# Line-following racing robot

**Who needs it, and why**
- A student robotics team enters line-tracing races. It needs a robot that it can build, tune and repair itself.
- It builds about 5 a year, with spares from the same stock.

**What it must do**
- Follow a white line by itself over a flat indoor course.
- Run at 3 m/s on the straight, and reach that speed within 1 m of the start.
- Drive for 0.3 h on one charge at a mean draw of 12 W.
- Start and stop on a signal from outside the course.

**The course**
- The line is 19 mm wide and crosses itself.
- Marks lie beside the line, from 50 to 90 mm off its middle. Those on the right show start and finish, on straights. Those on the left show where a bend begins or ends.
- Joints between floor sheets stand up to 1 mm high.
- The floor is dry vinyl, which builds up static charge.

**Limits**
- Fits the team's carrying tray: 210 mm long, 200 mm wide, 60 mm deep.
- At most 220 g, ready to race.
- May be picked up by its front end.

**Must fit**
- The team's chargers: three-cell lithium-polymer packs, 11.1 V, with a 2.5 mm JST XH balance plug.

**Service**
- Anything that wears on the floor is changed at the trackside within five minutes, without soldering.
- A battery or motor lead can't be plugged in the wrong way round.

**Cost**
- No more than €200 of parts and materials per robot.

## Design

**What the course asks of grip and speed**

At 220 g the robot weighs 2.2 N. If three quarters rests on two driven wheels, each carries 0.81 N. Soft rubber with a friction coefficient near 1 then pushes 0.81 N per wheel. Drag is about 0.25 N: 0.3 of the 0.54 N that slides at the front, and 0.05 of the 1.62 N that rolls. So the robot gains about 6 m/s² and reaches 3 m/s in 9 / (2 × 6.2) = 0.7 m. The 1 m target leaves little to give away, so weight belongs near the driven axle.

The other load case is handling: the whole 2.2 N hangs from the nose.

**Two wheels and no steering joint**

A steered axle adds a servo, a linkage and their mass. Two wheels driven at different speeds steer with what is already there. Two skids carry the front.

The motors lie back to back on one line. Each motor's face is 43 mm from the centre, a 3 mm gap follows, then a 44 mm hub: 2 × (43 + 3 + 44) = 180 mm, inside the tray's 200 mm. Motors side by side would save width but need another gear pair to bring both wheels onto one line.

**One board as chassis**

A separate frame with a circuit board on top means two plates, spacers and more height. With €200 to spend, the 1.6 mm FR4 main board is the chassis. It measures 112 × 106 mm; motor clamps, battery holder and boom bolt to it from below.

The floor joints set its height. The 15 mm gearhead sits level with the board's top face, so a 22 mm tyre puts that face at 11 − 7.5 = 3.5 mm. The underside is at 1.9 mm and the 0.6 mm screw heads at 1.3 mm. A 20 mm tyre would leave 0.3 mm and catch on the first 1 mm joint.

**Seeing the line early**

The sensor row sits 163.5 mm ahead of the axle, which at 3 m/s gives 55 ms of warning. A row at the main board's front connector, 91 mm ahead, would give 30 ms. Eight sensors at 8 mm pitch put at least two over the 19 mm line while it lies wholly under the row.

Extending the main board to the nose fails on height: its underside is at 1.9 mm and the sensors are 1.7 mm tall. So a PETG boom carries a separate 1 mm sensor board, its top face 1.2 mm above the main board's. The sensors then run 2 mm off the floor.

The boom is 86 × 48 × 4 mm with 6.5 mm rails and braces. Its weakest section is at the sensor board's screws: about 14.6 mm of width, 2.8 mm thick. Lifted by the nose, it sees 2.2 N × 120 mm = 264 N·mm over 19 mm³, or 14 MPa. PETG bears about 45 MPa along its layers.

The skids clasp the ends of the sensor board, so floor contact sets the sensor height directly and boom sag does not.

A small sensor on each side, 74.5 mm off the centre line, reads the marks. Two of them tell left marks from right ones, and both together show a crossing.

**Motor, gearing and wheel**

The bought 15 mm brushed gearmotor has a ratio of (26/12) × (28/10) = 6.1 and turns 3,600 rpm unloaded at 12 V. On a 22 mm tyre that is 4.1 m/s. Grip can use 0.81 N × 11 mm = 9 mN·m per wheel. The motor is rated at 12 mN·m and gives 35 at the bridge's 1.4 A limit, so the tyres slip first.

The worst case for speed is an empty pack at the 9.6 V cut-off. Stall torque is then about 36 mN·m and free speed 2,880 rpm. At 3 m/s (2,604 rpm) 3.4 mN·m remains, or 0.6 N from both wheels against 0.25 N of drag.

The wheel overhangs without an outer bearing. The output shaft's bushes are 5.6 mm apart and the tyre's middle is 26 mm outside the front one. Weight and traction together make 1.15 N at the tyre, so the front bush carries 1.15 × 31.6 / 5.6 = 6.5 N. Shaft stress is 1.15 × 24 / 2.65 = 10 MPa. An outer bearing would need another bracket on each side.

Motors with encoders would take more of the €200, so there are none.

**Holding a motor that has flats**

The gearhead's two M2 face holes invite an upright bracket, but only 3 mm lies between motor and hub. A slit PETG clamp round the can takes no width there. Its bore has the can's flats, so shape carries the torque, and the gearhead's shoulder stops on the clamp's outer face.

**Where the battery sits**

The pack weighs about 42 g and lies close ahead of the motors, its middle 36 mm from the axle. Over the boom's middle, 80 mm further forward, it would take 42 × 80 / 151 = 22 g off the tyres. A 450 mAh pack holds 5.0 Wh; 12 W for 0.3 h uses 3.6 Wh.

**Making five a year**

No piece justifies production tooling. Boom, skids, clamps and battery holder are printed in PETG, each laid so that its main load runs along the layers or its openings need no support. Hubs are turned from 6061-T6, because runout shows at 3,600 rpm. Silicone is moulded straight onto them in a small two-part mould. The boards are ordered routed and populated.

**Leads, plugs and static**

Battery and motors use latched two-way plugs of different series, keyed so that none goes in reversed or into the other's header. An eleven-way harness arches over the boom. A 3 A fuse covers both bridges at 2.8 A. Each signal that leaves for the sensor board, the marker arms or the receiver has a clamp and a series resistor against static.

**Assembly and trackside work**

Headers and marker arms are soldered first. Each clamp slides over its motor from the inner end, and the pair drops into the board's notches. The battery holder follows, and screws come from below. Wheels push on up to the shaft's collar and lock with one set screw, reached through the tyre. The nose is built apart and bolted on. The sensor and motor plugs, the receiver, the pack and its strap follow, and the battery's plug goes in last. One screw frees a skid.

**Check against the brief**

- 3 m/s: met by calculation at 11.1 V, where the robot tops out at about 3.7 m/s. At 9.6 V that falls to 3.2 m/s, still enough by calculation, but with little to spare for a slow motor; to be tested.
- 3 m/s within 1 m: about 0.7 m on a charged pack, but about 1 m near cut-off, which leaves no margin. A higher cut-off or a faster gearmotor has to be worked out before release; to be tested.
- 0.3 h at 12 W: met, using 72% of the pack's rated energy.
- Outside start and stop: met by a radio receiver. It acts through the controller, so there is no independent emergency stop.
- Line and crossings: the layout covers them; to be tested.
- Start and finish marks: met on straights, with the sensors 15.5 mm inside the marks' outer edge.
- Bend marks: missed at some exits. In a bend the axle runs inside the line and swings back only gradually. By estimate, the left sensor passes outside the mark on leaving left-hand bends tighter than about 600 mm radius, and inside it on leaving right-hand bends tighter than about 375 mm. Both marker sensors must move forward, level with the sensor row, on arms that pass over the skids so that these still slide off sideways; there a 375 mm bend leaves the sensors 65 to 75 mm off the line. How tight a bend that still covers has to be worked out, and so has the boom's strength, since two more wires in the harness need longer slots in it; the move also costs some mass at the nose.
- 1 mm joints: met on new tyres, with 0.3 mm left under the screw heads. Tyre wear eats into that, and so can the board's thickness, by 0.16 mm at ±10%. So the wheels are changed once the lowest head stands less than 1.1 mm off a flat plate, where 0.1 mm is left.
- Static: protected; to be tested.
- Tray: met at 186 × 180 × 45 mm, wires included.
- Mass: budget 175 g, though the sum of the pieces, with solid prints, comes nearer 205 g before wires and the boards' components. That leaves little under 220 g: wires, components and the changes to the nose listed here must be added up, and hubs or prints lightened if together they pass 15 g; to be weighed.
- Lifting by the nose: not shown. The boom's 14 MPa allows for the width of the screw holes but not for the stress peak at their edges, which can raise it locally up to threefold, to 42 MPa against 45, before any jerk. The boom must be thicker there and the sum redone. Each boom screw holds 2.2 × 62 / 12.5 / 2 = 5.5 N.
- Charger: met, with a three-cell pack and XH plug.
- Wear parts: one screw each, no soldering; the five minutes are to be timed. Thread locker on a wheel's set screw would need longer to cure, so the screw has a nylon patch, which grips without curing, and is new with each wheel.
- Lead polarity: met by keyed plugs. The two motor plugs are alike, so the left one and its header must each get a dot of white paint, which the model lacks.
- €200: not costed; the parts must be priced before release. The board as chassis, the printed pieces and the motors without encoders serve it.
- Building and repair by the team: open until it says whether it can turn hubs and mould tyres.

Other trade-offs: four rigid floor contacts need checking on a flat plate, since nothing is sprung. The long reach can't hold a steady turn under 163.5 mm radius with the row centred, so short tight arcs need trials. The team has yet to name the tightest bend; a steady one under that radius needs a shorter boom. The balance plug and the receiver hang on their wires, which can break; a clip for each has still to be drawn.

I have yet to put the forward marker sensors and the thicker boom into the model below. They hold up its release, since they change boards, boom and harness.

design.py (build123d, millimetres) builds the pieces and their assembly, and ends with product, the parts list, where each made piece names the folder of its shop programs. Its other words: bodies: what moves as one, the first standing still; joins: how the copies of a body hold; joints: a tree, each at 0 in the pose drawn; couples: gears, screws, belts and cables; rolls: how it runs on the floor; cables: drawn only; order: each copy with the way it comes from, and how far; show: about six seconds of the product at work; along: threaded on before the wire is fixed; in_place: wound, tied or threaded where it sits; yearly: how many are made in a year; spec: the ratings, loads, sizes and flows of such a product; drives: what moves each axis; unit: two parts of one bought reducer or screw. Part 1 of 2:

FILE: design.py
"""Two-wheel line-following racer. It drives toward -x; the origin is on the floor under the middle of the axle."""
import math
from collections import namedtuple

from build123d import *


LEFT, RIGHT = SIDES = (-1, 1)
BOTTOM = (Align.CENTER, Align.CENTER, Align.MIN)
TOP = (Align.CENTER, Align.CENTER, Align.MAX)
BESIDE = (Align.MIN, Align.CENTER, Align.MIN)

# Wheels
TYRE_D, TYRE_L, TYRE_BEVEL = 22, 43, 2
HUB_D, HUB_L, HUB_BORE, HUB_CHAMFER = 17, 44, 13.5, 0.3
HUB_BORE_DEPTH = 32
HUB_GROOVES, HUB_GROOVE_W, HUB_GROOVE_DEPTH = (12, 24, 36), 3, 0.5  # they key the silicone
SET_SCREW_D, SET_SCREW_L, SET_SCREW_Z, KEY_HOLE_D = 3, 6, 4.5, 3.6
HUB_NOSE_D, HUB_NOSE_L = 6, 1.5  # it stops on the shaft's collar
AXLE_Z = TYRE_D / 2

# Gearmotors, along their own z from the gearhead's face
MOTOR_D, MOTOR_L, MOTOR_FACE_Y = 15, 38, 43
GEARHEAD_L, END_CAP_L, CAN_OVER_FLATS = 11, 2, 12
SHAFT_D, SHAFT_L, SHAFT_OVER_FLAT, SHAFT_FLAT = 3, 14.2, 2.8, (3.2, 9.9)
PILOT_D, PILOT_L, FACE_HOLE_PITCH, FACE_HOLE_D = 7, 1, 10.92, 2
COLLAR_D, COLLAR_Z = 4.5, 1.5
CAN_WALL, FRONT_PLATE_T, REAR_PLATE_T, MAGNET_ARC = 0.5, 3, 1.5, 100
MIDDLE_PLATE_Z, JOURNAL_D = (-7.2, -6), 2  # the output shaft's second bearing
OUTPUT_BUSH_D, ROTOR_BUSH_D, ROTOR_BUSH_L, RUNNING_PLAY = 5, 3.5, 2, 0.04
ROTOR_SHAFT_D, ARMATURE_D, ARMATURE_Z, COMMUTATOR_D, COMMUTATOR_Z = 1.5, 9.6, (-29, -17), 3, (-35.4, -32)
MODULE, FIRST_STAGE, SECOND_STAGE, GEAR_PIN_D = 0.2, (12, 26), (10, 28), 1  # teeth
FIRST_STAGE_Z, SECOND_STAGE_Z = (-9.4, -7.4), (-5.8, -3.1)
TAB_PITCH, TAB_L = 10, 2
GEAR_CENTRES = MODULE * sum(FIRST_STAGE) / 2
FIRST_RATIO, SECOND_RATIO = FIRST_STAGE[1] / FIRST_STAGE[0], SECOND_STAGE[1] / SECOND_STAGE[0]

# Pin headers and crimp housings, 2.54 mm system
PITCH, PIN, PIN_HOLE_D, PIN_L, PIN_TAIL = 2.54, 0.64, 1.0, 6, 0.5
SPACER_H, PLUG_L, LATCH_WINDOW = 2.5, 14, (1.4, 2)
CONTACT_W, CONTACT_Z, CONTACT_GRIP = 1.8, (0.6, 11), 0.04  # a pin spreads its contact by the grip
SPACER_GRIP = 0.02  # the pins are pressed into their strip
SENSOR_WAYS = 11

# Two-way plugs, Molex Micro-Fit 3.0 for the battery and Nano-Fit for the motors. Each contact has its own sleeve, and one sleeve has
# two cut corners: a plug goes into a header of its own series only, and one way round. Sleeves
Series = namedtuple("Series", "pitch body header_h sleeve_w sleeve_l corner keyed contact_w pegs peg_d")
MICRO_FIT = Series(pitch=3, body=(3.9, 6.85), header_h=9.9, sleeve_w=2.54, sleeve_l=6.8, corner=0.8, keyed=1, contact_w=1.4,
                   pegs=((-1.96, -4.5), (-1.96, 4.5)), peg_d=1.27)
NANO_FIT = Series(pitch=2.5, body=(3.48, 5.94), header_h=9, sleeve_w=2, sleeve_l=6.4, corner=0.6, keyed=-1, contact_w=1.2,
                  pegs=((1.34, 0),), peg_d=1.3)
MOTOR_HOLE_D = 1.2  # for the pins of the Nano-Fit 105309 header
PLUG_PLAY, FOOT_H, PIN_SETBACK = 0.1, 1.4, 1.8  # the pins end below the header's rim
CATCH, CATCH_DROP = (1.2, 1.4, 2), 3.4  # stands out, wide, high; under the header's rim
LATCH_W, LATCH_T, LATCH_BARB, LATCH_ROOT_Z = 2.6, 0.8, 0.5, 9

# Balance plug, JST XH with a grip behind it: two ribs on its underside fit the charger's socket one way only
XH_PITCH, XH_NOSE, XH_GRIP = 2.5, (4.1, 10.7, 6.5), (5.7, 12.3)
XH_RIB = 0.8

# Main board
BOARD_T, BOARD_CORNER_R = 1.6, 2
BOARD_TOP = AXLE_Z - MOTOR_D / 2
BOARD_Z = BOARD_TOP - BOARD_T
TONGUE_X, TONGUE_Y = -97, 23  # under the boom
TAIL_X, TAIL_Y = 15, 33  # behind and under the clamps
SHOULDER_X, SHOULDER_Y, WAIST_X, WAIST_Y = -73, 38, -52, 42
WING_X, WING_Y, EAR_Y = (-39.5, -11), 51, 53
SENSOR_HEADER_X, POWER_HEADER, MOTOR_HEADER = -91, (-19.5, -39.5), (11.5, 11)
RECEIVER_PADS = ((-69.5, -26.5), (-67, -16), (-64, -16))  # supply, signal, ground
BUZZER, BUZZER_D, BUZZER_H, BUZZER_PITCH = (-66, 37.5), 12, 9.5, 7.6

# M2 screws, all from below: they form their own threads in clamps, holder and boom
SCREW_D, SCREW_HOLE_D, SCREW_PILOT_D, SCREW_PITCH = 2, 2.2, 1.7, 0.4
WAFER_HEAD_D, WAFER_HEAD_H = 4, 0.6
CLAMP_SCREW_L, HOLDER_SCREW_L, BOOM_SCREW_L = 16, 8, 5
BAR_SCREW_L = 12
PEG_D, PEG_L, PEG_HOLE_D = 2.4, 1.4, 2.6
LEAD_IN = 0.4

# Motor clamps
CLAMP_L, CLAMP_W, CLAMP_TOP, CLAMP_CORNER_R = 25, 13, 23.5, 1
CLAMP_Y = MOTOR_FACE_Y - GEARHEAD_L - CLAMP_W / 2
CLAMP_SCREW_PITCH = (20, 7)
CLAMP_PLAY, CLAMP_SLIT, CLAMP_CLEAR_DEPTH = 0.1, 1.2, 9
BELLY_W, BELLY_H, BELLY_PLAY = 10, 1.6, 0.2  # the collar's underside, which sits in a notch of the board

# Boom
BOOM_X, BOOM_W, BOOM_T, BOOM_NOSE_R, BOOM_HORN_R = (-159, -73), 48, 4, 6, 3
NOTCH_X, NOTCH_Y, HORN_Y = -82.5, 9, 18.5
TRUSS_X, TRUSS_L, RAIL_W, BRACE_W, BRACE_ANGLE, WINDOW_R = -122.5, 42, 6.5, 6.5, 40, 1.2
HEADER_SLOT_L, FRONT_SLOT_W, REAR_SLOT_X = 30, 3.6, (-94.5, -88.5)
PIN_SLOT_X, PIN_SLOT_L, CROSSPIECE_W = -144, 27, 4  # the bar's header lifts out through it
BOOM_SCREW = (-84.5, 14)
BOOM_PEG = (-91, 19)
BOOM_REBATE = 1.2  # lifts the sensors 2 mm off the floor
BOOM_TOP = BOARD_TOP + BOOM_T

# Sensor bar
BAR_X, BAR_SCREW, BAR_HEADER_X, BAR_PLUG_Z = (-168.5, -149.5), (-154, 18.5), -152, 10
BAR_W, BAR_T = 66, 1  # its ends lie in the skids
SENSORS, SENSOR_PITCH, SENSOR_X, SENSOR_H = 8, 8, -163.5, 1.7
BAR_TOP = BOARD_TOP + BOOM_REBATE
BAR_Z = BAR_TOP - BAR_T

# Skids
SKID_X, SKID_Y, SKID_T, SKID_EDGE = (-171, -135), (24.2, 35.4), 5, 1
SKID_PLAY, SKID_UNDERCUT = 0.15, 1.4
RUNNER_X, RUNNER_R, RUNNER_W = -151, 20, 4.5
SENSOR_WINDOW = (8, 6.4)
LUG_W, LUG_T, LUG_SEAT_D = 9, 2.2, WAFER_HEAD_D + 0.4
SKID_SOLE = BOOM_TOP - SKID_T

# Marker arms and their sensor boards
ARM_X, ARM_W, ARM_Y, ARM_ROOT_Y, ARM_TIP_Y = -64, 11.5, (45, 74.5), 49, 68.5
MARKER_W, MARKER_Y, MARKER_HOLE_Y, MARKER_HOLE_D = 8, (66.5, 82), 78.8, 3
MARKER_SENSOR_Y = 74.5
ARM_Z = BOARD_TOP + SPACER_H

# Battery: three pouch cells on edge
CELLS, CELL_T, BATTERY_H, BATTERY_X, BATTERY_Y, CELL_R = 3, 8.5, 19, -36, (-17, 29), 2.5
TERRACE_L, TERRACE_DROP, TAB_ROLL_D, TAB_ROLL_L = 11, 2.5, 5.5, 10
BATTERY_W, BATTERY_L = CELLS * CELL_T, BATTERY_Y[1] - BATTERY_Y[0]
FLOOR_W, FLOOR_T = BATTERY_W - 1, 1.2  # the holder's floor
BATTERY_Z = BOARD_TOP + FLOOR_T
BATTERY_TOP = BATTERY_Z + BATTERY_H
STRAP_W, STRAP_T, STRAP_Y = 19, 0.8, 10.5
STRAP_WINDOW = (BATTERY_W + 3, STRAP_W + 1)  # the strap passes under the holder's floor within the board's thickness
HOLDER_H, HOLDER_END_T, HOLDER_CHEEK_T, HOLDER_CHEEK_L, HOLDER_R = 16, 5.6, 1.6, 11, 5
HOLDER_PLAY, HOLDER_SCREW_PITCH, HOLDER_SCREW_SET, HOLDER_PILOT_DEPTH = 0.3, 14, 3.3, 8
STOP_W, STOP_H, STOP_R = 20, 10, 2  # the holder's far end

# Balance plug and start receiver, each on its wires
BALANCE_PLUG_AT, BALANCE_PLUG_YAW, BALANCE_PLUG_DIP = (-65, -10, 21.5), 27, 20
RECEIVER_HEAD, RECEIVER_NECK, RECEIVER_T = (9, 13), (13, 7), 3.6  # length, width
RECEIVER_AT, RECEIVER_YAW = (-58.5, -9.5, 16), 18


def row(count, pitch=PITCH):
    return [(k - (count - 1) / 2) * pitch for k in range(count)]


def both_sides(*points):
    return [(x, side * y) for side in SIDES for x, y in points]


CLAMP_SCREWS = both_sides(*[(x, CLAMP_Y + y) for x in row(2, CLAMP_SCREW_PITCH[0]) for y in row(2, CLAMP_SCREW_PITCH[1])])
HOLDER_PILOTS = [(x, y) for y in (-HOLDER_SCREW_SET, BATTERY_L + HOLDER_SCREW_SET) for x in row(2, HOLDER_SCREW_PITCH)]
HOLDER_SCREWS = [(BATTERY_X + x, BATTERY_Y[0] + y) for x, y in HOLDER_PILOTS]
BOARD_SCREWS = CLAMP_SCREWS + HOLDER_SCREWS + both_sides(BOOM_SCREW)
POWER_PEGS = [(POWER_HEADER[0] - y, POWER_HEADER[1] + x) for x, y in MICRO_FIT.pegs]
MOTOR_PEGS = both_sides(*[(MOTOR_HEADER[0] + x, MOTOR_HEADER[1] + y) for x, y in NANO_FIT.pegs])
ARM_ROOT_PINS = [(x, ARM_ROOT_Y + y) for y in row(2) for x in row(3)]
ARM_TIP_PINS = [(x, ARM_TIP_Y + k * PITCH) for k in range(2) for x in row(3)]
BAR_PINS = [(BAR_HEADER_X, -y) for y in row(SENSOR_WAYS)]
BOARD_PINS = {
    "sensor": [(SENSOR_HEADER_X, -y) for y in row(SENSOR_WAYS)],
    "power": [(POWER_HEADER[0] + x, POWER_HEADER[1]) for x in row(2, -MICRO_FIT.pitch)],  # Micro-Fit circuit 1 is plus
    "left motor": [(MOTOR_HEADER[0], -MOTOR_HEADER[1] + y) for y in row(2, NANO_FIT.pitch)],
    "right motor": [(MOTOR_HEADER[0], MOTOR_HEADER[1] + y) for y in row(2, NANO_FIT.pitch)],
    "left arm": [(ARM_X - x, -y) for x, y in ARM_ROOT_PINS],
    "right arm": [(ARM_X + x, y) for x, y in ARM_ROOT_PINS],
    "buzzer": [(BUZZER[0], BUZZER[1] + y) for y in row(2, -BUZZER_PITCH)],  # pin 1 is plus
    "receiver": list(RECEIVER_PADS),
}


def make_main_board():
    half = [(TONGUE_X, TONGUE_Y), (SHOULDER_X, TONGUE_Y), (SHOULDER_X, SHOULDER_Y), (ARM_X - ARM_W / 2, EAR_Y), (ARM_X + ARM_W / 2, EAR_Y),
            (ARM_X + ARM_W / 2, WAIST_Y), (WAIST_X, WAIST_Y), (WING_X[0], WING_Y), (WING_X[1], WING_Y), (WING_X[1], TAIL_Y), (TAIL_X, TAIL_Y)]
    with BuildPart() as board:
        with BuildSketch() as outline:
            Polygon(*[(x, -y) for x, y in half], *half[::-1], align=None)
            fillet(outline.vertices(), BOARD_CORNER_R)
            with Locations(*both_sides((0, CLAMP_Y + CLAMP_W / 2))):
                RectangleRounded(BELLY_W + 2 * BELLY_PLAY, 2 * (CLAMP_W + 2 * BELLY_PLAY), 0.5, mode=Mode.SUBTRACT)
            with Locations((BATTERY_X, STRAP_Y)):
                RectangleRounded(*STRAP_WINDOW, 1, mode=Mode.SUBTRACT)
        extrude(amount=BOARD_T)
        with Locations(*BOARD_SCREWS):
            Hole(SCREW_HOLE_D / 2)
        with Locations(*both_sides(BOOM_PEG)):
            Hole(PEG_HOLE_D / 2)
        with Locations(*POWER_PEGS):
            Hole(MICRO_FIT.peg_d / 2)
        with Locations(*MOTOR_PEGS):
            Hole(NANO_FIT.peg_d / 2)
        with Locations(*[pin for pins in BOARD_PINS.values() for pin in pins]):
            Hole(PIN_HOLE_D / 2)
        with Locations(*BOARD_PINS["left motor"], *BOARD_PINS["right motor"]):
            Hole(MOTOR_HOLE_D / 2)
    return board.part


def make_sensor_bar():
    with BuildPart() as bar:
        with BuildSketch():
            with Locations((sum(BAR_X) / 2, 0)):
                RectangleRounded(BAR_X[1] - BAR_X[0], BAR_W, 1)
        extrude(amount=BAR_T)
        with Locations(*both_sides(BAR_SCREW)):
            Hole(SCREW_HOLE_D / 2)
        with Locations(*BAR_PINS):
            Hole(PIN_HOLE_D / 2)
    return bar.part


def make_marker_arm():
    with BuildPart() as arm:
        with BuildSketch():
            with Locations((0, sum(ARM_Y) / 2)):
                RectangleRounded(ARM_W, ARM_Y[1] - ARM_Y[0], 0.5)
        extrude(amount=BOARD_T)
        with Locations(*ARM_ROOT_PINS, *ARM_TIP_PINS):
            Hole(PIN_HOLE_D / 2)
    return arm.part


def make_marker_sensor():
    with BuildPart() as marker:
        with BuildSketch():
            with Locations((0, sum(MARKER_Y) / 2)):
                RectangleRounded(MARKER_W, MARKER_Y[1] - MARKER_Y[0], 0.5)
        extrude(amount=BOARD_T)
        with Locations((0, MARKER_HOLE_Y)):
            Hole(MARKER_HOLE_D / 2)
        with Locations(*ARM_TIP_PINS[:3]):
            Hole(PIN_HOLE_D / 2)
    return marker.part


def make_boom():
    half = [(BOOM_X[0], BOOM_W / 2), (BOOM_X[1], BOOM_W / 2), (BOOM_X[1], HORN_Y), (NOTCH_X, NOTCH_Y)]
    with BuildPart() as boom:
        with BuildSketch() as outline:
            Polygon(*[(x, -y) for x, y in half], *half[::-1], align=None)
            nose, *root = outline.vertices().group_by(Axis.X)
            fillet(nose, BOOM_NOSE_R)
            fillet(outline.vertices().filter_by(lambda v: v.X >= NOTCH_X), BOOM_HORN_R)
        extrude(amount=BOOM_T)
        chamfer(boom.edges().group_by(Axis.Z)[-1], LEAD_IN)
        with BuildSketch() as windows:
            with Locations((TRUSS_X, 0)):
                Rectangle(TRUSS_L, BOOM_W - 2 * RAIL_W)
                for side in SIDES:
                    Rectangle(2 * TRUSS_L, BRACE_W, rotation=side * BRACE_ANGLE, mode=Mode.SUBTRACT)
            with Locations((PIN_SLOT_X, 0)):
                Rectangle(CROSSPIECE_W, BOOM_W, align=(Align.MIN, Align.CENTER), mode=Mode.SUBTRACT)
            fillet(windows.vertices(), WINDOW_R)
            for x, width in ((BAR_HEADER_X, FRONT_SLOT_W), (sum(REAR_SLOT_X) / 2, REAR_SLOT_X[1] - REAR_SLOT_X[0])):
                with Locations((x, 0)):
                    RectangleRounded(width, HEADER_SLOT_L, 0.5)
            with Locations((BAR_HEADER_X, 0)):
                RectangleRounded(PIN_SLOT_X - BAR_HEADER_X, PIN_SLOT_L, 0.5, align=(Align.MIN, Align.CENTER))
        extrude(amount=BOOM_T, mode=Mode.SUBTRACT)
        with Locations((BAR_X[1] + SKID_PLAY, 0)):
            Box(BAR_X[1] - BAR_X[0], BOOM_W, BOOM_REBATE, align=(Align.MAX, Align.CENTER, Align.MIN), mode=Mode.SUBTRACT)
        with Locations(*both_sides(BAR_SCREW, BOOM_SCREW)):
            Hole(SCREW_PILOT_D / 2)
        with Locations(*both_sides(BOOM_PEG)):
            Cylinder(PEG_D / 2, PEG_L, align=TOP)
        chamfer(boom.edges().group_by(Axis.Z)[0], LEAD_IN)
    return boom.part


def make_right_skid():
    length, width, sole = SKID_X[1] - SKID_X[0], SKID_Y[1] - SKID_Y[0], SKID_SOLE
    inner_face = Plane.XZ.offset(-SKID_Y[0])
    with BuildPart() as skid:
        with Locations((SKID_X[0], SKID_Y[0], sole)):
            Box(length, width, SKID_T, align=Align.MIN)
        chamfer(skid.edges().filter_by(Axis.X).group_by(Axis.Z)[0].sort_by(Axis.Y)[-1], SKID_UNDERCUT)
        fillet(skid.edges().filter_by(Axis.Y), SKID_EDGE)
        # Runner, a rocker that falls away toward the outer edge
        with BuildSketch(inner_face):
            with Locations((RUNNER_X, RUNNER_R)):
                Circle(RUNNER_R)
            with Locations((RUNNER_X, sole)):
                Rectangle(2 * RUNNER_R, 2 * RUNNER_R, align=(Align.CENTER, Align.MIN), mode=Mode.SUBTRACT)
        extrude(amount=-(RUNNER_W + sole))
        with BuildSketch(Plane.YZ.offset(RUNNER_X)):
            with Locations((SKID_Y[0] + RUNNER_W, 0)):
                Polygon((0, 0), (sole, 0), (sole, sole), align=None)
        extrude(amount=RUNNER_R, both=True, mode=Mode.SUBTRACT)
        # Slot for the bar's end, and a window under its outermost sensor
        with BuildSketch(inner_face):
            with Locations((sum(BAR_X) / 2, BAR_Z)):
                Rectangle(BAR_X[1] - BAR_X[0] + 2 * SKID_PLAY, BAR_T + 2 * SKID_PLAY, align=(Align.CENTER, Align.MIN))
        extrude(amount=SKID_Y[0] - BAR_W / 2, mode=Mode.SUBTRACT)
        with Locations((SENSOR_X, SKID_Y[0], BAR_Z)):
            Box(*SENSOR_WINDOW, BAR_Z, align=(Align.CENTER, Align.MIN, Align.MAX), mode=Mode.SUBTRACT)
        # Lug, which the bar's screw draws up against the bar; the head is sunk in it
        with BuildSketch(Plane.XY.offset(BAR_Z)) as lug:
            with Locations((BAR_SCREW[0], SKID_Y[0])):
                Rectangle(LUG_W, SKID_Y[0] - BAR_SCREW[1] + LUG_SEAT_D / 2 + 1.2, align=(Align.CENTER, Align.MAX))
            fillet(lug.vertices().group_by(Axis.Y)[0], LUG_W / 3)
        extrude(amount=-LUG_T)
        with Locations((*BAR_SCREW, BAR_Z)):
            Cylinder(SCREW_HOLE_D / 2, LUG_T, align=TOP, mode=Mode.SUBTRACT)
        with Locations((*BAR_SCREW, sole)):
            Cylinder(LUG_SEAT_D / 2, sole, align=TOP, mode=Mode.SUBTRACT)
    return skid.part


def make_left_skid():
    with BuildPart() as skid:
        mirror(make_right_skid(), about=Plane.XZ)
    return skid.part


def can_section(grow=0):
    """The motor's round with its two flats, grown all round."""
    with BuildSketch(mode=Mode.PRIVATE) as section:
        Circle(MOTOR_D / 2 + grow)
        Rectangle(2 * MOTOR_D, CAN_OVER_FLATS + 2 * grow, mode=Mode.INTERSECT)
    return section.sketch


def make_motor_clamp():
    """A slit collar; the two rear screws cross the slit and draw it shut. Its flats key the can, and the gearhead stops on its outer face."""
    axle, bore = AXLE_Z - BOARD_TOP, can_section(CLAMP_PLAY / 2)
    with BuildPart() as clamp:
        with BuildSketch(Plane.XZ) as collar:
            Rectangle(CLAMP_L, CLAMP_TOP - BOARD_TOP, align=(Align.CENTER, Align.MIN))
            fillet(collar.vertices().group_by(Axis.Y)[-1], CLAMP_CORNER_R)
            Rectangle(BELLY_W, BELLY_H, align=(Align.CENTER, Align.MAX))
            chamfer(collar.vertices().group_by(Axis.Y)[0], LEAD_IN)
            with Locations((0, axle)):
                add(bore, mode=Mode.SUBTRACT)
        extrude(amount=CLAMP_W / 2, both=True)
        ends = clamp.edges().group_by(Axis.Y)
        chamfer(ends[0] + ends[-1], LEAD_IN)
        with Locations((0, 0, axle)):
            Box(CLAMP_L, CLAMP_W, CLAMP_SLIT, align=(Align.MIN, Align.CENTER, Align.CENTER), mode=Mode.SUBTRACT)
        with GridLocations(*CLAMP_SCREW_PITCH, 2, 2):
            Hole(SCREW_PILOT_D / 2)
            Cylinder(SCREW_HOLE_D / 2, CLAMP_CLEAR_DEPTH, align=BOTTOM, mode=Mode.SUBTRACT)
    return clamp.part


def make_battery_holder():
    """A floor with a cheeked wall at the pack's near end and a low stop at its far end."""
    inside = BATTERY_W + 2 * HOLDER_PLAY
    with BuildPart() as holder:
        with BuildSketch() as plan:
            with Locations((0, -HOLDER_END_T)):
                Rectangle(inside + 2 * HOLDER_CHEEK_T, HOLDER_END_T + HOLDER_CHEEK_L, align=(Align.CENTER, Align.MIN))
            fillet(plan.vertices().group_by(Axis.Y)[0], HOLDER_R)
            Rectangle(inside, HOLDER_CHEEK_L, align=(Align.CENTER, Align.MIN), mode=Mode.SUBTRACT)
        extrude(amount=HOLDER_H)
        chamfer(holder.edges().group_by(Axis.Z)[-1], LEAD_IN)
        with BuildSketch() as stop:
            with Locations((0, BATTERY_L + HOLDER_PLAY)):
                Rectangle(STOP_W, HOLDER_END_T, align=(Align.CENTER, Align.MIN))
            fillet(stop.vertices().group_by(Axis.Y)[-1], STOP_R)
        extrude(amount=STOP_H)
        chamfer(holder.edges().filter_by_position(Axis.Z, STOP_H - 0.1, STOP_H + 0.1), LEAD_IN)
        with BuildSketch():
            Rectangle(inside, HOLDER_CHEEK_L, align=(Align.CENTER, Align.MIN))
            Rectangle(FLOOR_W, BATTERY_L + HOLDER_PLAY, align=(Align.CENTER, Align.MIN))
        extrude(amount=FLOOR_T)
        with Locations(*HOLDER_PILOTS):
            Cylinder(SCREW_PILOT_D / 2, HOLDER_PILOT_DEPTH, align=BOTTOM, mode=Mode.SUBTRACT)
    return holder.part


def hub_blank():
    """The hub's outside, with the grooves that the tyre is cast into."""
    with BuildPart() as blank:
        Cylinder(HUB_D / 2, HUB_L, align=BOTTOM)
        with BuildSketch(Plane.XZ):
            with Locations(*[(HUB_D / 2, z) for z in HUB_GROOVES]):
                Rectangle(2 * HUB_GROOVE_DEPTH, HUB_GROOVE_W)
        revolve(axis=Axis.Z, mode=Mode.SUBTRACT)
    return blank.part


def make_hub():
    with BuildPart() as hub:
        add(hub_blank())
        chamfer(hub.edges().group_by(Axis.Z)[0], HUB_CHAMFER)
        Cylinder(HUB_NOSE_D / 2, HUB_NOSE_L, align=TOP)
        with Locations((0, 0, HUB_L)):
            Hole(HUB_BORE / 2, HUB_BORE_DEPTH)
        Hole(SHAFT_D / 2)  # 3 H7, for the gearmotor's shaft
        ends = hub.edges().group_by(Axis.Z)
        chamfer(ends[0] + ends[-1], HUB_CHAMFER)
        with Locations(Plane.YZ * Pos(0, SET_SCREW_Z)):
            Cylinder(SET_SCREW_D / 2, HUB_D / 2, align=BOTTOM, mode=Mode.SUBTRACT)
    return hub.part


def tyre_outside():
    with BuildPart() as outside:
        with Locations((0, 0, HUB_L / 2)):
            Cylinder(TYRE_D / 2, TYRE_L)
        chamfer(outside.edges().filter_by(GeomType.CIRCLE), TYRE_BEVEL)
        with Locations(Plane.YZ * Pos(0, SET_SCREW_Z)):
            Cylinder(KEY_HOLE_D / 2, TYRE_D, align=BOTTOM, mode=Mode.SUBTRACT)
    return outside.part


def make_tyre():
    with BuildPart() as tyre:
        add(tyre_outside())
        add(hub_blank(), mode=Mode.SUBTRACT)
    return tyre.part


# Bought parts

def add_round(d, z0, z1, x=0, y=0, mode=Mode.ADD):
    with Locations((x, y, z0)):
        Cylinder(d / 2, z1 - z0, align=BOTTOM, mode=mode)


def add_flatted(inset, z0, z1, mode=Mode.ADD):
    extrude(Pos(0, 0, z0) * can_section(-inset), amount=z1 - z0, dir=(0, 0, 1), mode=mode)


def make_gearhead():
    with BuildPart() as head:
        add_round(MOTOR_D, -GEARHEAD_L, 0)
        chamfer(head.edges().filter_by(GeomType.CIRCLE), 0.3)
        add_round(PILOT_D, 0, PILOT_L)
        add_round(MOTOR_D - 2 * CAN_WALL, REAR_PLATE_T - GEARHEAD_L, -FRONT_PLATE_T, mode=Mode.SUBTRACT)
        add_round(OUTPUT_BUSH_D, -GEARHEAD_L, PILOT_L, mode=Mode.SUBTRACT)
        add_round(MOTOR_D - 2 * CAN_WALL, *MIDDLE_PLATE_Z)
        add_round(ROTOR_BUSH_D, *MIDDLE_PLATE_Z, mode=Mode.SUBTRACT)
        add_round(MODULE * (SECOND_STAGE[0] + 3), *MIDDLE_PLATE_Z, y=GEAR_CENTRES, mode=Mode.SUBTRACT)
        add_round(GEAR_PIN_D, -GEARHEAD_L, -FRONT_PLATE_T, y=GEAR_CENTRES)
        for x in row(2, FACE_HOLE_PITCH):
            add_round(FACE_HOLE_D + 1, REAR_PLATE_T - GEARHEAD_L, -FRONT_PLATE_T, x=x)
            add_round(FACE_HOLE_D, -FRONT_PLATE_T, 0, x=x, mode=Mode.SUBTRACT)
    return head.part


def make_output_bush():
    with BuildPart() as bush:
        add_round(OUTPUT_BUSH_D, -FRONT_PLATE_T, PILOT_L)
        Hole((SHAFT_D + RUNNING_PLAY) / 2)
    return bush.part


def make_tail_bush():
    with BuildPart() as bush:
        add_round(ROTOR_BUSH_D, *MIDDLE_PLATE_Z)
        add_round(JOURNAL_D + RUNNING_PLAY, *MIDDLE_PLATE_Z, mode=Mode.SUBTRACT)
    return bush.part


def make_output_shaft():
    with BuildPart() as shaft:
        add_round(SHAFT_D, SECOND_STAGE_Z[0], SHAFT_L)
        chamfer(shaft.edges().group_by(Axis.Z)[-1], 0.3)
        add_round(MODULE * SECOND_STAGE[1] - RUNNING_PLAY, *SECOND_STAGE_Z)
        add_round(JOURNAL_D, MIDDLE_PLATE_Z[0], SECOND_STAGE_Z[0])
        add_round(COLLAR_D, PILOT_L + RUNNING_PLAY, COLLAR_Z)
        with Locations((SHAFT_OVER_FLAT - SHAFT_D / 2, 0, SHAFT_FLAT[0])):
            Box(1, SHAFT_D, SHAFT_FLAT[1] - SHAFT_FLAT[0], align=BESIDE, mode=Mode.SUBTRACT)
    return shaft.part


def make_compound_gear():
    with BuildPart() as gear:
        add_round(MODULE * FIRST_STAGE[1] - RUNNING_PLAY, *FIRST_STAGE_Z)
        add_round(MODULE * SECOND_STAGE[0] - RUNNING_PLAY, FIRST_STAGE_Z[1], SECOND_STAGE_Z[1])
        add_round(GEAR_PIN_D + RUNNING_PLAY, -GEARHEAD_L, 0, mode=Mode.SUBTRACT)
    return gear.part


def make_motor_can():
    with BuildPart() as can:
        add_flatted(0, END_CAP_L - MOTOR_L, -GEARHEAD_L)
        add_flatted(CAN_WALL, END_CAP_L - MOTOR_L, -GEARHEAD_L - CAN_WALL, mode=Mode.SUBTRACT)
        add_round(OUTPUT_BUSH_D, -GEARHEAD_L - CAN_WALL, REAR_PLATE_T - GEARHEAD_L)
        add_round(ROTOR_BUSH_D, -MOTOR_L, 0, mode=Mode.SUBTRACT)
    return can.part


def make_magnet():
    with BuildPart() as magnet:
        with BuildSketch(Plane.XZ):
            with Locations((ARMATURE_D / 2 + 0.2, ARMATURE_Z[0])):
                Rectangle((MOTOR_D - ARMATURE_D) / 2 - CAN_WALL - 0.2, ARMATURE_Z[1] - ARMATURE_Z[0], align=Align.MIN)
        revolve(axis=Axis.Z, revolution_arc=MAGNET_ARC)
    return magnet.part


def make_rotor():
    stack = ARMATURE_Z[1] - ARMATURE_Z[0]
    with BuildPart() as rotor:
        with BuildSketch(Plane.XY.offset(ARMATURE_Z[0])):
            Circle(ARMATURE_D / 2)
            with PolarLocations(ARMATURE_D / 2, 3):
                Rectangle(ARMATURE_D / 2, 1.2, mode=Mode.SUBTRACT)
        extrude(amount=stack)
        with Locations((0, 0, sum(ARMATURE_Z) / 2)):  # three coils
            with PolarLocations(ARMATURE_D / 4, 3, start_angle=60):
                Box(2.4, 3.6, stack + 4)
        add_round(ROTOR_SHAFT_D, -MOTOR_L, FIRST_STAGE_Z[1])
        add_round(MODULE * FIRST_STAGE[0] - RUNNING_PLAY, *FIRST_STAGE_Z)
        add_round(COMMUTATOR_D, *COMMUTATOR_Z)
        add_round(COMMUTATOR_D, ARMATURE_Z[1], -GEARHEAD_L - CAN_WALL - 0.1)
    return rotor.part


def make_rotor_bush():
    with BuildPart() as bush:
        add_round(ROTOR_BUSH_D, 0, ROTOR_BUSH_L)
        Hole((ROTOR_SHAFT_D + RUNNING_PLAY) / 2)
    return bush.part


def make_end_cap():
    with BuildPart() as cap:
        add_flatted(0, -MOTOR_L, END_CAP_L - MOTOR_L)
        chamfer(cap.edges().group_by(Axis.Z)[0], 0.5)
        add_flatted(CAN_WALL, END_CAP_L - MOTOR_L, COMMUTATOR_Z[1])
        add_flatted(3 * CAN_WALL, END_CAP_L - MOTOR_L, COMMUTATOR_Z[1], mode=Mode.SUBTRACT)
        add_round(ROTOR_BUSH_D, -MOTOR_L, 0, mode=Mode.SUBTRACT)
        with Locations((0, 0, COMMUTATOR_Z[1])):
            with PolarLocations(COMMUTATOR_D / 2 + RUNNING_PLAY, 2):  # brushes
                Box(5, 1.4, 2, align=(Align.MIN, Align.CENTER, Align.MAX))
        with Locations(*[(x, 0, -MOTOR_L) for x in row(2, TAB_PITCH)]):  # solder tabs
            Box(1.6, 0.4, TAB_L, align=TOP)
    return cap.part


def make_set_screw():
    with BuildPart() as screw:
        Cylinder(SET_SCREW_D / 2, SET_SCREW_L, align=TOP)
        chamfer(screw.edges().group_by(Axis.Z)[0], 0.36)
        with BuildSketch():
            RegularPolygon(0.75, 6, major_radius=False)
        extrude(amount=-2, mode=Mode.SUBTRACT)
    return screw.part


def make_screw(length):
    with BuildPart() as screw:
        Cylinder(WAFER_HEAD_D / 2, WAFER_HEAD_H, align=BOTTOM)
        fillet(screw.edges().group_by(Axis.Z)[-1], WAFER_HEAD_H / 2)
        Cylinder(SCREW_D / 2, length, align=TOP)
        chamfer(screw.edges().group_by(Axis.Z)[0], 0.24)
        with Locations((0, 0, WAFER_HEAD_H)):
            for turn in (0, 90):
                Box(WAFER_HEAD_D / 2, 0.5, 0.7 * WAFER_HEAD_H, rotation=(0, 0, turn), align=TOP, mode=Mode.SUBTRACT)
    return screw.part


def make_spacer(across, along, height=SPACER_H):
    """The notched plastic strip of a pin header; it stands on z = 0."""
    with BuildSketch() as cell:
        Rectangle(PITCH, PITCH)
        chamfer(cell.vertices(), 0.4)
        Rectangle(PIN - SPACER_GRIP, PIN - SPACER_GRIP, mode=Mode.SUBTRACT)
    with BuildPart() as spacer:
        with BuildSketch():
            with GridLocations(PITCH, PITCH, across, along):
                add(cell.sketch)
        extrude(amount=height)
    return spacer.part


def sleeves(series, grow=0):
    """A two-way plug's sleeves, grown all round."""
    with BuildSketch(mode=Mode.PRIVATE) as section:
        with GridLocations(series.pitch, series.pitch, 1, 2):
            Rectangle(series.sleeve_w + 2 * grow, series.sleeve_w + 2 * grow)
        chamfer(section.vertices().filter_by(lambda v: v.X < 0 < series.keyed * v.Y), series.corner)
    return section.sketch


def make_lead_header(series):
    (out, wide, high), face, catch_z = CATCH, series.body[0] / 2, series.header_h - CATCH_DROP
    with BuildPart() as header:
        Box(*series.body, series.header_h, align=BOTTOM)
        for x, y in series.pegs:
            with Locations((x, y / 2)):
                Box(series.peg_d, abs(y) + series.peg_d, FOOT_H, align=BOTTOM)
            add_round(series.peg_d - PLUG_PLAY, -BOARD_T, 0, x, y)
        with BuildSketch(Plane.XZ):  # the latch's catch, with its ramp on top
            Polygon((face, catch_z), (face + out, catch_z), (face, catch_z + high), align=None)
        extrude(amount=wide / 2, both=True)
        extrude(Pos(0, 0, series.header_h) * sleeves(series, PLUG_PLAY / 2), amount=series.sleeve_l + PLUG_PLAY, dir=(0, 0, -1), mode=Mode.SUBTRACT)
        with GridLocations(series.pitch, series.pitch, 1, 2):
            Box(PIN - SPACER_GRIP, PIN - SPACER_GRIP, series.header_h, align=BOTTOM, mode=Mode.SUBTRACT)
    return header.part


def make_pin(below, above):
    with BuildPart() as pin:
        with Locations((0, 0, -below)):
            Box(PIN, PIN, below + above, align=BOTTOM)
        ends = pin.edges().group_by(Axis.Z)
        chamfer(ends[0] + ends[-1], PIN / 4)
    return pin.part


def make_angled_pin():
    low, high, reach = -BAR_T - PIN_TAIL, BAR_PLUG_Z - BAR_TOP, PITCH / 2 + PIN_L
    with BuildPart() as pin:
        with BuildLine(Plane.XZ):
            FilletPolyline((0, low), (0, high), (reach, high), radius=PIN)
        with BuildSketch(Plane.XY.offset(low)):
            Rectangle(PIN, PIN)
        sweep()
    return pin.part


def cut_cavities(ways, pitch, contact_w, window_x=None):
    """A housing's cavities, each with the pin's way in and, in the face at window_x, the window that its contact latches in."""
    with GridLocations(pitch, pitch, 1, ways):
        Box(PIN_HOLE_D, PIN_HOLE_D, PLUG_L, align=BOTTOM, mode=Mode.SUBTRACT)
        with Locations((0, 0, CONTACT_Z[0])):
            Box(contact_w, contact_w, PLUG_L, align=BOTTOM, mode=Mode.SUBTRACT)
        with Locations((0, 0, CONTACT_Z[1] - 1)):
            Box(CONTACT_W, CONTACT_W, PLUG_L, align=BOTTOM, mode=Mode.SUBTRACT)
        if window_x:
            with Locations((window_x, 0, LATCH_WINDOW[1])):
                Box(-window_x, *LATCH_WINDOW, align=(Align.MIN, Align.CENTER, Align.CENTER), mode=Mode.SUBTRACT)


def make_plug(ways):
    """Crimp housing; the mating face is z = 0."""
    with BuildPart() as plug:
        Box(PITCH, ways * PITCH, PLUG_L, align=BOTTOM)
        cut_cavities(ways, PITCH, CONTACT_W, -PITCH / 2)
    return plug.part


def make_lead_plug(series):
    face, barb_z = series.body[0] / 2, series.sleeve_l - CATCH_DROP - PLUG_PLAY
    lever = face + CATCH[0] + PLUG_PLAY
    with BuildPart() as plug:
        extrude(sleeves(series), amount=series.sleeve_l, dir=(0, 0, 1))
        with Locations((0, 0, series.sleeve_l)):
            Box(*series.body, PLUG_L - series.sleeve_l, align=BOTTOM)
        with BuildSketch(Plane.XZ):  # the latch rocks on a web; a finger on its top lifts the barb
            Polygon((lever + LATCH_T, barb_z - 1), (lever + LATCH_T, PLUG_L - 1), (lever, PLUG_L - 1), (lever, barb_z),
                    (lever - PLUG_PLAY - LATCH_BARB, barb_z), (lever, barb_z - 1), align=None)
            with Locations((face, LATCH_ROOT_Z)):
                Rectangle(lever - face, LATCH_T, align=Align.MIN)
        extrude(amount=LATCH_W / 2, both=True)
        cut_cavities(2, series.pitch, series.contact_w)
    return plug.part


def make_balance_plug():
    thick, wide, long = XH_NOSE
    with BuildPart() as plug:
        Box(*XH_NOSE, align=BOTTOM)
        with Locations((-thick / 2, 0, long)):
            Box(*XH_GRIP, PLUG_L - long, align=BESIDE)
        with Locations(*[(thick / 2, y) for y in row(2, CELLS * XH_PITCH)]):
            Box(XH_RIB, XH_RIB, long, align=BESIDE)
        cut_cavities(CELLS + 1, XH_PITCH, CONTACT_W, -thick / 2)
    return plug.part


def make_contact(width=CONTACT_W):
    with BuildPart() as contact:
        with Locations((0, 0, CONTACT_Z[0])):
            Box(width, width, CONTACT_Z[1] - CONTACT_Z[0], align=BOTTOM)
        Box(PIN - CONTACT_GRIP, PIN - CONTACT_GRIP, PIN_L + 1, align=BOTTOM, mode=Mode.SUBTRACT)
    return contact.part


def make_buzzer():
    with BuildPart() as buzzer:
        Cylinder(BUZZER_D / 2, BUZZER_H, align=BOTTOM)
        fillet(buzzer.edges().group_by(Axis.Z)[-1], 0.5)
        with Locations((0, 0, BUZZER_H)):
            Hole(1, 2)
        for y in row(2, BUZZER_PITCH):
            add_round(PIN, -BOARD_T - PIN_TAIL, 0, y=y)
    return buzzer.part


def make_battery():
    with BuildPart() as cell:
        Box(CELL_T, BATTERY_L, BATTERY_H, align=(Align.CENTER, Align.MIN, Align.MIN))
        fillet(cell.edges().filter_by(Axis.Y) + cell.edges().group_by(Axis.Y)[-1], CELL_R)
    with BuildPart() as battery:
        with GridLocations(CELL_T, 0, CELLS, 1):
            add(cell.part)
        with Locations((0, 0, BATTERY_H)):  # sealed terrace, where the tabs come out
            Box(BATTERY_W, TERRACE_L, TERRACE_DROP, align=(Align.CENTER, Align.MIN, Align.MAX), mode=Mode.SUBTRACT)
    return battery.part


def make_tab_roll():
    """A cell tab, folded back and rolled in polyimide tape."""
    with BuildPart() as roll:
        Box(TAB_ROLL_D, TAB_ROLL_L, TAB_ROLL_D - 1, align=BOTTOM)
        fillet(roll.edges().filter_by(Axis.Z) + roll.edges().group_by(Axis.Z)[-1], TAB_ROLL_D / 2 - 0.5)
    return roll.part


def make_strap():
    with BuildPart() as strap:
        with BuildSketch(Plane.XZ):
            for grow, mode in ((STRAP_T, Mode.ADD), (0, Mode.SUBTRACT)):
                with BuildSketch(mode=Mode.PRIVATE) as loop:
                    with Locations((0, -FLOOR_T - grow)):
                        Rectangle(BATTERY_W + 2 * grow, FLOOR_T + BATTERY_H + 2 * grow, align=(Align.CENTER, Align.MIN))
                    fillet(loop.vertices().group_by(Axis.Y)[-1], CELL_R + grow)
                    fillet(loop.vertices().group_by(Axis.Y)[0], (BATTERY_W - FLOOR_W) / 2 + grow)
                add(loop.sketch, mode=mode)
        extrude(amount=STRAP_W / 2, both=True)
    return strap.part


def make_receiver():
    """Radio start and stop module in a heat-shrink sleeve; the neck points to -y."""
    (head_l, head_w), (neck_l, neck_w) = RECEIVER_HEAD, RECEIVER_NECK
    half = [(head_w / 2, 0), (head_w / 2, -head_l / 2), (neck_w / 2, -head_l - 4), (neck_w / 2, -head_l - neck_l)]
    with BuildPart() as receiver:
        with BuildSketch() as plan:
            Polygon(*[(-x, y) for x, y in half], *half[::-1], align=None)
            fillet(plan.vertices(), 2)
        extrude(amount=RECEIVER_T / 2, both=True)
        fillet(receiver.edges().filter_by(Plane.XY), 1.2)
    return receiver.part

# Places
MOTOR_AT = {side: Location((0, side * MOTOR_FACE_Y, AXLE_Z), (-side * 90, 0, 0)) for side in SIDES}
WHEEL_AT = {side: MOTOR_AT[side] * Pos(0, 0, COLLAR_Z + HUB_NOSE_L) for side in SIDES}
ARM_AT = {side: Location((ARM_X, 0, ARM_Z), (0, 0, 90 - side * 90)) for side in SIDES}
ARM_HEADERS = [ARM_AT[side] * Pos(0, ARM_ROOT_Y, -SPACER_H) for side in SIDES]
MARKER_HEADERS = [ARM_AT[side] * Pos(0, ARM_TIP_Y, BOARD_T) for side in SIDES]
LEAD_HEADERS = [Location((*at, BOARD_TOP)) for at in both_sides(MOTOR_HEADER)]  # left motor, right motor
LEAD_PLUGS = [header * Pos(0, 0, NANO_FIT.header_h - NANO_FIT.sleeve_l) for header in LEAD_HEADERS]
POWER_HEADER_AT = Location((*POWER_HEADER, BOARD_TOP), (0, 0, 90))
POWER_PLUG_AT = POWER_HEADER_AT * Pos(0, 0, MICRO_FIT.header_h - MICRO_FIT.sleeve_l)
BAR_HEADER_AT, SENSOR_HEADER_AT = Location((BAR_HEADER_X, 0, BAR_TOP)), Location((SENSOR_HEADER_X, 0, BOARD_TOP))
SENSOR_PLUGS = [Location((BAR_HEADER_X + PITCH / 2, 0, BAR_PLUG_Z), (0, 90, 180)), SENSOR_HEADER_AT * Pos(0, 0, 2 * SPACER_H)]
BALANCE_AT = Pos(BALANCE_PLUG_AT) * Rot(0, 0, BALANCE_PLUG_YAW) * Rot(0, 90 - BALANCE_PLUG_DIP, 0)
RECEIVER_PLACE = Pos(RECEIVER_AT) * Rot(0, 0, RECEIVER_YAW)
SET_SCREW_AT = Location((SHAFT_OVER_FLAT - SHAFT_D / 2 + SET_SCREW_L, 0, SET_SCREW_Z), (0, 90, 0))
TAB_ROLLS = [(BATTERY_X + x, BATTERY_Y[0] + TERRACE_L / 2, BATTERY_TOP - TERRACE_DROP) for x in row(CELLS + 1, (BATTERY_W - TAB_ROLL_D) / CELLS)]
UPWARD = (180, 0, 0)

if __name__ == "__main__":
    clamp, hub, tyre, set_screw = make_motor_clamp(), make_hub(), make_tyre(), make_set_screw()
    gearhead, output_bush, output_shaft, compound_gear = make_gearhead(), make_output_bush(), make_output_shaft(), make_compound_gear()
    can, magnet, rotor, rotor_bush, end_cap = make_motor_can(), make_magnet(), make_rotor(), make_rotor_bush(), make_end_cap()
    tail_bush, arm, marker, tab_roll = make_tail_bush(), make_marker_arm(), make_marker_sensor(), make_tab_roll()
    arm_spacer, marker_spacer, lead_header, lead_plug = make_spacer(3, 2), make_spacer(3, 1), make_lead_header(NANO_FIT), make_lead_plug(NANO_FIT)
    sensor_plug, contact, angled_pin = make_plug(SENSOR_WAYS), make_contact(), make_angled_pin()
    tail = BOARD_T + PIN_TAIL
    arm_pin, marker_pin = make_pin(tail, SPACER_H + tail), make_pin(BOARD_T + tail, SPACER_H)
    sensor_pin = make_pin(tail, 2 * SPACER_H + PIN_L)
    lead_pin, power_pin = (make_pin(tail, series.header_h - PIN_SETBACK) for series in (NANO_FIT, MICRO_FIT))
    lead_contact, power_contact = make_contact(NANO_FIT.contact_w), make_contact(MICRO_FIT.contact_w)
    clamp_screw, holder_screw, boom_screw, bar_screw = map(make_screw, (CLAMP_SCREW_L, HOLDER_SCREW_L, BOOM_SCREW_L, BAR_SCREW_L))
    assembly = Compound(children=[
        Location((0, 0, BOARD_Z)) * make_main_board(),  # Main board-1
        Location((0, 0, BOARD_TOP)) * make_boom(),  # Boom-1
        Location((0, 0, BAR_Z)) * make_sensor_bar(),  # Sensor bar-1
        Location((0, 0, 0)) * make_left_skid(),  # Left skid-1
        Location((0, 0, 0)) * make_right_skid(),  # Right skid-1
        *[ARM_AT[side] * arm for side in SIDES],  # Marker arm
        *[ARM_AT[side] * Pos(0, 0, -BOARD_T) * marker for side in SIDES],  # Marker sensor
        *[Location((0, side * CLAMP_Y, BOARD_TOP)) * clamp for side in SIDES],  # Motor clamp
        *[WHEEL_AT[side] * hub for side in SIDES],  # Hub
        *[WHEEL_AT[side] * tyre for side in SIDES],  # Tyre
        *[WHEEL_AT[side] * SET_SCREW_AT * set_screw for side in SIDES],  # Set screw
        *[MOTOR_AT[side] * gearhead for side in SIDES],  # Gearhead
        *[MOTOR_AT[side] * output_bush for side in SIDES],  # Output bush
        *[MOTOR_AT[side] * tail_bush for side in SIDES],  # Tail bush
        *[MOTOR_AT[side] * output_shaft for side in SIDES],  # Output shaft
        *[MOTOR_AT[side] * Pos(0, GEAR_CENTRES) * compound_gear for side in SIDES],  # Compound gear
        *[MOTOR_AT[side] * can for side in SIDES],  # Motor can
        *[MOTOR_AT[side] * Rot(0, 0, turn - MAGNET_ARC / 2) * magnet for side in SIDES for turn in (0, 180)],  # Magnet
        *[MOTOR_AT[side] * rotor for side in SIDES],  # Rotor
        *[MOTOR_AT[side] * Pos(0, 0, z) * rotor_bush for side in SIDES for z in (-MOTOR_L, -GEARHEAD_L - CAN_WALL)],  # Rotor bush
        *[MOTOR_AT[side] * end_cap for side in SIDES],  # End cap
        Location((BATTERY_X, BATTERY_Y[0], BOARD_TOP)) * make_battery_holder(),  # Battery holder-1
        Location((BATTERY_X, BATTERY_Y[0], BATTERY_Z)) * make_battery(),  # Battery-1
        *[Location(place) * tab_roll for place in TAB_ROLLS],  # Battery tab
        Location((BATTERY_X, STRAP_Y, BATTERY_Z)) * make_strap(),  # Battery strap-1
        BALANCE_AT * make_balance_plug(),  # Balance plug-1
        *[BALANCE_AT * Pos(0, y) * contact for y in row(CELLS + 1, XH_PITCH)],  # Balance contact
        RECEIVER_PLACE * make_receiver(),  # Start receiver-1
        Location((*BUZZER, BOARD_TOP)) * make_buzzer(),  # Buzzer-1
        *[place * arm_spacer for place in ARM_HEADERS],  # Arm header
        *[place * Pos(x, y) * arm_pin for place in ARM_HEADERS for x in row(3) for y in row(2)],  # Arm pin
        *[place * marker_spacer for place in MARKER_HEADERS],  # Marker header
        *[place * Pos(x, 0) * marker_pin for place in MARKER_HEADERS for x in row(3)],  # Marker pin
        BAR_HEADER_AT * make_spacer(1, SENSOR_WAYS),  # Bar header-1
        *[BAR_HEADER_AT * Pos(0, y) * angled_pin for y in row(SENSOR_WAYS, -PITCH)],  # Bar pin
        SENSOR_HEADER_AT * make_spacer(1, SENSOR_WAYS, 2 * SPACER_H),  # Sensor header-1
        *[SENSOR_HEADER_AT * Pos(0, y) * sensor_pin for y in row(SENSOR_WAYS)],  # Sensor pin
        *[place * sensor_plug for place in SENSOR_PLUGS],  # Sensor plug
        *[place * Pos(0, y) * contact for place in SENSOR_PLUGS for y in row(SENSOR_WAYS)],  # Sensor contact
        *[place * lead_header for place in LEAD_HEADERS],  # Lead header
        *[place * Pos(0, y) * lead_pin for place in LEAD_HEADERS for y in row(2, NANO_FIT.pitch)],  # Lead pin
        *[place * lead_plug for place in LEAD_PLUGS],  # Lead plug
        *[place * Pos(0, y) * lead_contact for place in LEAD_PLUGS for y in row(2, NANO_FIT.pitch)],  # Lead contact
        POWER_HEADER_AT * make_lead_header(MICRO_FIT),  # Power header-1
        *[POWER_HEADER_AT * Pos(0, y) * power_pin for y in row(2, MICRO_FIT.pitch)],  # Power pin
        POWER_PLUG_AT * make_lead_plug(MICRO_FIT),  # Power plug-1
        *[POWER_PLUG_AT * Pos(0, y) * power_contact for y in row(2, MICRO_FIT.pitch)],  # Power contact
        *[Location((x, y, BOARD_Z), UPWARD) * clamp_screw for x, y in CLAMP_SCREWS],  # Clamp screw
        *[Location((x, y, BOARD_Z), UPWARD) * holder_screw for x, y in HOLDER_SCREWS],  # Holder screw
        *[Location((x, y, BOARD_Z), UPWARD) * boom_screw for x, y in both_sides(BOOM_SCREW)],  # Boom screw
        *[Location((x, y, SKID_SOLE), UPWARD) * bar_screw for x, y in both_sides(BAR_SCREW)],  # Bar screw
    ])


def placed(place, *points):
    return [tuple(round(v, 2) for v in (place * Pos(point)).position) for point in points]


def wire(d, colour, points):
    """A wire on the chassis, smooth through its points."""
    spots = [Vector(point) for point in points]
    legs = [(b - a).normalized() for a, b in zip(spots, spots[1:])]
    ways = [legs[0], *((a + b).normalized() for a, b in zip(legs, legs[1:])), legs[-1]]
    ways[1], ways[-2] = legs[0], legs[-1]
    through = [["chassis", [round(v, 2) for v in spot], [round(v, 3) for v in way]] for spot, way in zip(spots, ways)]
    return {"d": d, "finish": f"{colour} plastic", "through": through}


def twisted(spine, phase, radius, turn):
    """One wire of a pair that winds about the spine by turn degrees from point to point."""
    spots, out = [Vector(point) for point in spine], []
    for k, spot in enumerate(spots):
        way = (spots[min(k + 1, len(spots) - 1)] - spots[max(k - 1, 0)]).normalized()
        normal = way.cross(Vector(0, 1, 0)).normalized()
        angle = math.radians(phase + k * turn)
        out.append(tuple(spot + (normal.cross(way) * math.cos(angle) + normal * math.sin(angle)) * radius))
    return out


def plug_end(place, y):
    """From a contact to just outside its housing."""
    return placed(place, (0, y, CONTACT_Z[1]), (0, y, PLUG_L + 0.2))


THIN_D, SIGNAL_D, POWER_D = 1, 1.2, 1.5
BLACK, BROWN, RED, ORANGE, YELLOW = "#17171a", "#5a3c30", "#d83c24", "#e8622a", "#d89a28"
RIBBON_COLOURS = ("#16808c", "#1c4f9c", "#4a3f7c", "#6e6e78", "#e0e0e0", BLACK, BROWN, RED, ORANGE)
RIBBON = [(-121.5, -1.5, 10), (-114, -2, 9), (-105, -1, 11), (-100, 1, 18), (-101.5, 1.5, 28.5), (-99.5, 3, 34.5), (-94.5, 4, 36), (-90, 4.5, 32.5)]
RIBBON_PITCHES = [1.3] * (len(RIBBON) - 1) + [1.6]  # it fans out above the rear plug
SUPPLY_PAIR = [(-129, -10, 17), (-127.5, -8.5, 25), (-125.5, -7, 29.5), (-119.5, -7, 35), (-114, -7, 39), (-107.5, -7.5, 42.5), (-100.5, -7, 44),
               (-93, -7.5, 43.5), (-88, -9, 40.5), (-87, -10.5, 36), (-89, -12, 30.5)]
BATTERY_PAIR = [(-39, -8, 25), (-36.5, -10, 27), (-32, -14, 29.5), (-27.5, -20.5, 31.5), (-23, -25, 37.5), (-19, -29.5, 39), (-17.5, -34.5, 37.5),
                (-18, -38.5, 33), (-19, -39.5, 26)]
MOTOR_LOOPS = ([(-4.5, 3, 18), (-1, 3, 22), (4.5, 5, 25), (9.5, 8.5, 24.5)], [(6, 2.5, 17.5), (9, 2.5, 23.5), (10.5, 6, 26.5), (11.5, 10, 25.5)])
BALANCE_ARCH = [(-28, -3, BATTERY_TOP), (-28, -3, 25), (-29, -2.5, 31), (-34, -1, 35), (-40, -0.5, 34), (-45.5, -0.5, 29)]
RECEIVER_LOOPS = ([(-61.5, -28.5, 12.5), (-66.5, -29, 10)], [(-60.5, -27, 11), (-67.5, -22.5, 11)], [(-60, -25.5, 10.5), (-64.5, -19.5, 9.5)])


def sensor_wire(way, colour, between):
    y = row(SENSOR_WAYS, -PITCH)[way]
    return wire(SIGNAL_D, colour, plug_end(SENSOR_PLUGS[0], -y) + between + plug_end(SENSOR_PLUGS[1], y)[::-1])


def ribbon_wire(way, colour):
    return sensor_wire(way, colour, [(x, y + row(len(RIBBON_COLOURS), -pitch)[way], z) for (x, y, z), pitch in zip(RIBBON, RIBBON_PITCHES)])


def motor_wire(side, pole, colour):
    """From a solder tab over a loop into the plug behind the motor."""
    x, y = row(2, TAB_PITCH)[pole], row(2, NANO_FIT.pitch)[pole]
    tab = [(x, side * (MOTOR_FACE_Y - MOTOR_L - TAB_L / 2 - 0.5), AXLE_Z + z) for z in (0.2, 2)]
    loop = [(x, side * y, z) for x, y, z in MOTOR_LOOPS[pole]]
    return wire(SIGNAL_D, colour, tab + loop + plug_end(LEAD_PLUGS[SIDES.index(side)], side * y)[::-1])


def battery_wire(pole, colour):
    """From under the tape of the tabs, past the front of the left clamp, into the power plug."""
    return wire(POWER_D, colour, twisted(BATTERY_PAIR, 30 + 180 * pole, 0.85, 60) + plug_end(POWER_PLUG_AT, row(2, MICRO_FIT.pitch)[pole])[::-1])


def balance_wire(way, colour):
    y, across = row(CELLS + 1, XH_PITCH)[way], row(CELLS + 1, 1.1 * SIGNAL_D)[way]
    arch = [(x, y0 + across, z) for x, y0, z in BALANCE_ARCH]
    return wire(SIGNAL_D, colour, arch + plug_end(BALANCE_AT, y)[::-1])


def receiver_wire(way, colour):
    """From under the sleeve's neck, forward and down into its pad."""
    y = 2.5 - RECEIVER_HEAD[0] - RECEIVER_NECK[0] + row(3, 1.1 * THIN_D)[way]
    pad = [(*RECEIVER_PADS[way], BOARD_TOP + rise) for rise in (0.5, -BOARD_T / 2)]
    return wire(THIN_D, colour, placed(RECEIVER_PLACE, (0, y, -RECEIVER_T / 2), (-1, y, -RECEIVER_T / 2 - 0.6)) + RECEIVER_LOOPS[way] + pad)


# Rails, all from the 11.1 V pack (12.6 V full) through the power plug, a 3 A fuse and the main transistor:
#   motor rail, 2.8 A peak: two DRV8231A bridges, each held to 1.4 A, then motor header, plug and 26 AWG pair to the motor's tabs
#   5 V, 0.3 A, from the step-down converter: buzzer and 3.3 V regulator
#   3.3 V, 0.2 A: controller, lamps, start receiver (three wires), marker sensors (arm headers and arms), line sensors (11-way harness)
# The main transistor conducts while the main switch is on and a TPS3700 finds over 9.6 V on the pack; either one cuts every rail.
# The receiver and the start button stop the motors through the controller. Each bridge reports its current to the controller,
# which lets go of a jammed motor (over 1 A for half a second). Line and marker sensors, pack voltage and both currents are on analogue inputs.
# Each signal to the sensor bar, the marker arms and the receiver has a clamp and a series resistor against static discharge.
# The balance plug goes to a charger only; the six-way socket at the board's right edge takes the programmer and its serial line.
cables = [ribbon_wire(way, colour) for way, colour in enumerate(RIBBON_COLOURS)]
cables += [sensor_wire(len(RIBBON_COLOURS) + k, colour, twisted(SUPPLY_PAIR, 180 * k, 0.7, 72)) for k, colour in enumerate((BROWN, RED))]
cables += [motor_wire(side, pole, colour) for side in SIDES for pole, colour in enumerate((RED, BLACK))]
cables += [battery_wire(pole, colour) for pole, colour in enumerate((RED, BLACK))]
cables += [balance_wire(way, colour) for way, colour in enumerate((YELLOW, RED, BLACK, BROWN))]
cables += [receiver_wire(way, colour) for way, colour in enumerate((ORANGE, YELLOW, BROWN))]

GEARMOTOR = "DC motor 15 mm with spur gearbox 6:1, 12 V 3600 rpm, 1.8 A stalled"
BATTERY = "lithium-polymer battery 3S 11.1 V 450 mAh 30 C"
BLUE = "#0a48b8 plastic"


def wafer_screw(length, grams):
    return {"bought": f"thread-forming wafer head screw M2x{length}", "finish": "zinc steel", "material": "steel", "grams": grams,
            "threads": [{"male": True, "d": SCREW_D, "pitch": -SCREW_PITCH, "from": [0, 0, 0], "to": [0, 0, -length]}]}


def part(name, material, finish, grams):
    return {"bought": name, "material": material, "finish": finish, "grams": grams}


def connector(name, housing, finish, grams, pole, pole_grams):
    return {housing: part(name, "PA6", finish, grams), pole: part(name, "brass", "tin", pole_grams)}


def copies(k, *names):
    return [f"{name}-{k}" for name in names]


def every(name, count):
    return [f"{name}-{k + 1}" for k in range(count)]


def unit(k, housing, pole, ways):
    """A connector's housing with its pins or contacts."""
    return [f"{housing}-{k}", *every(pole, k * ways)[-ways:]]


def marker_steps(k, name):
    return [{"group": f"{name} marker", "steps": [{"put": copies(k, "Marker arm")},
                                                  {"put": unit(k, "Marker header", "Marker pin", 3), "from": UP, "travel": 10},
                                                  {"put": copies(k, "Marker sensor"), "from": DOWN, "travel": 10}]},
            {"put": [f"@{name} marker"], "from": UP, "travel": 15}]


def drive_steps(k, name, side):
    motor = copies(k, "Gearhead", "Output bush", "Tail bush", "Output shaft", "Compound gear", "Motor can", "Rotor", "End cap")
    motor += copies(2 * k - 1, "Magnet", "Rotor bush") + copies(2 * k, "Magnet", "Rotor bush")
    return [{"group": f"{name} drive", "steps": [{"put": motor}, {"put": copies(k, "Motor clamp"), "from": [0, -side, 0], "travel": 35}]},
            {"put": [f"@{name} drive"], "from": UP, "travel": 25}]
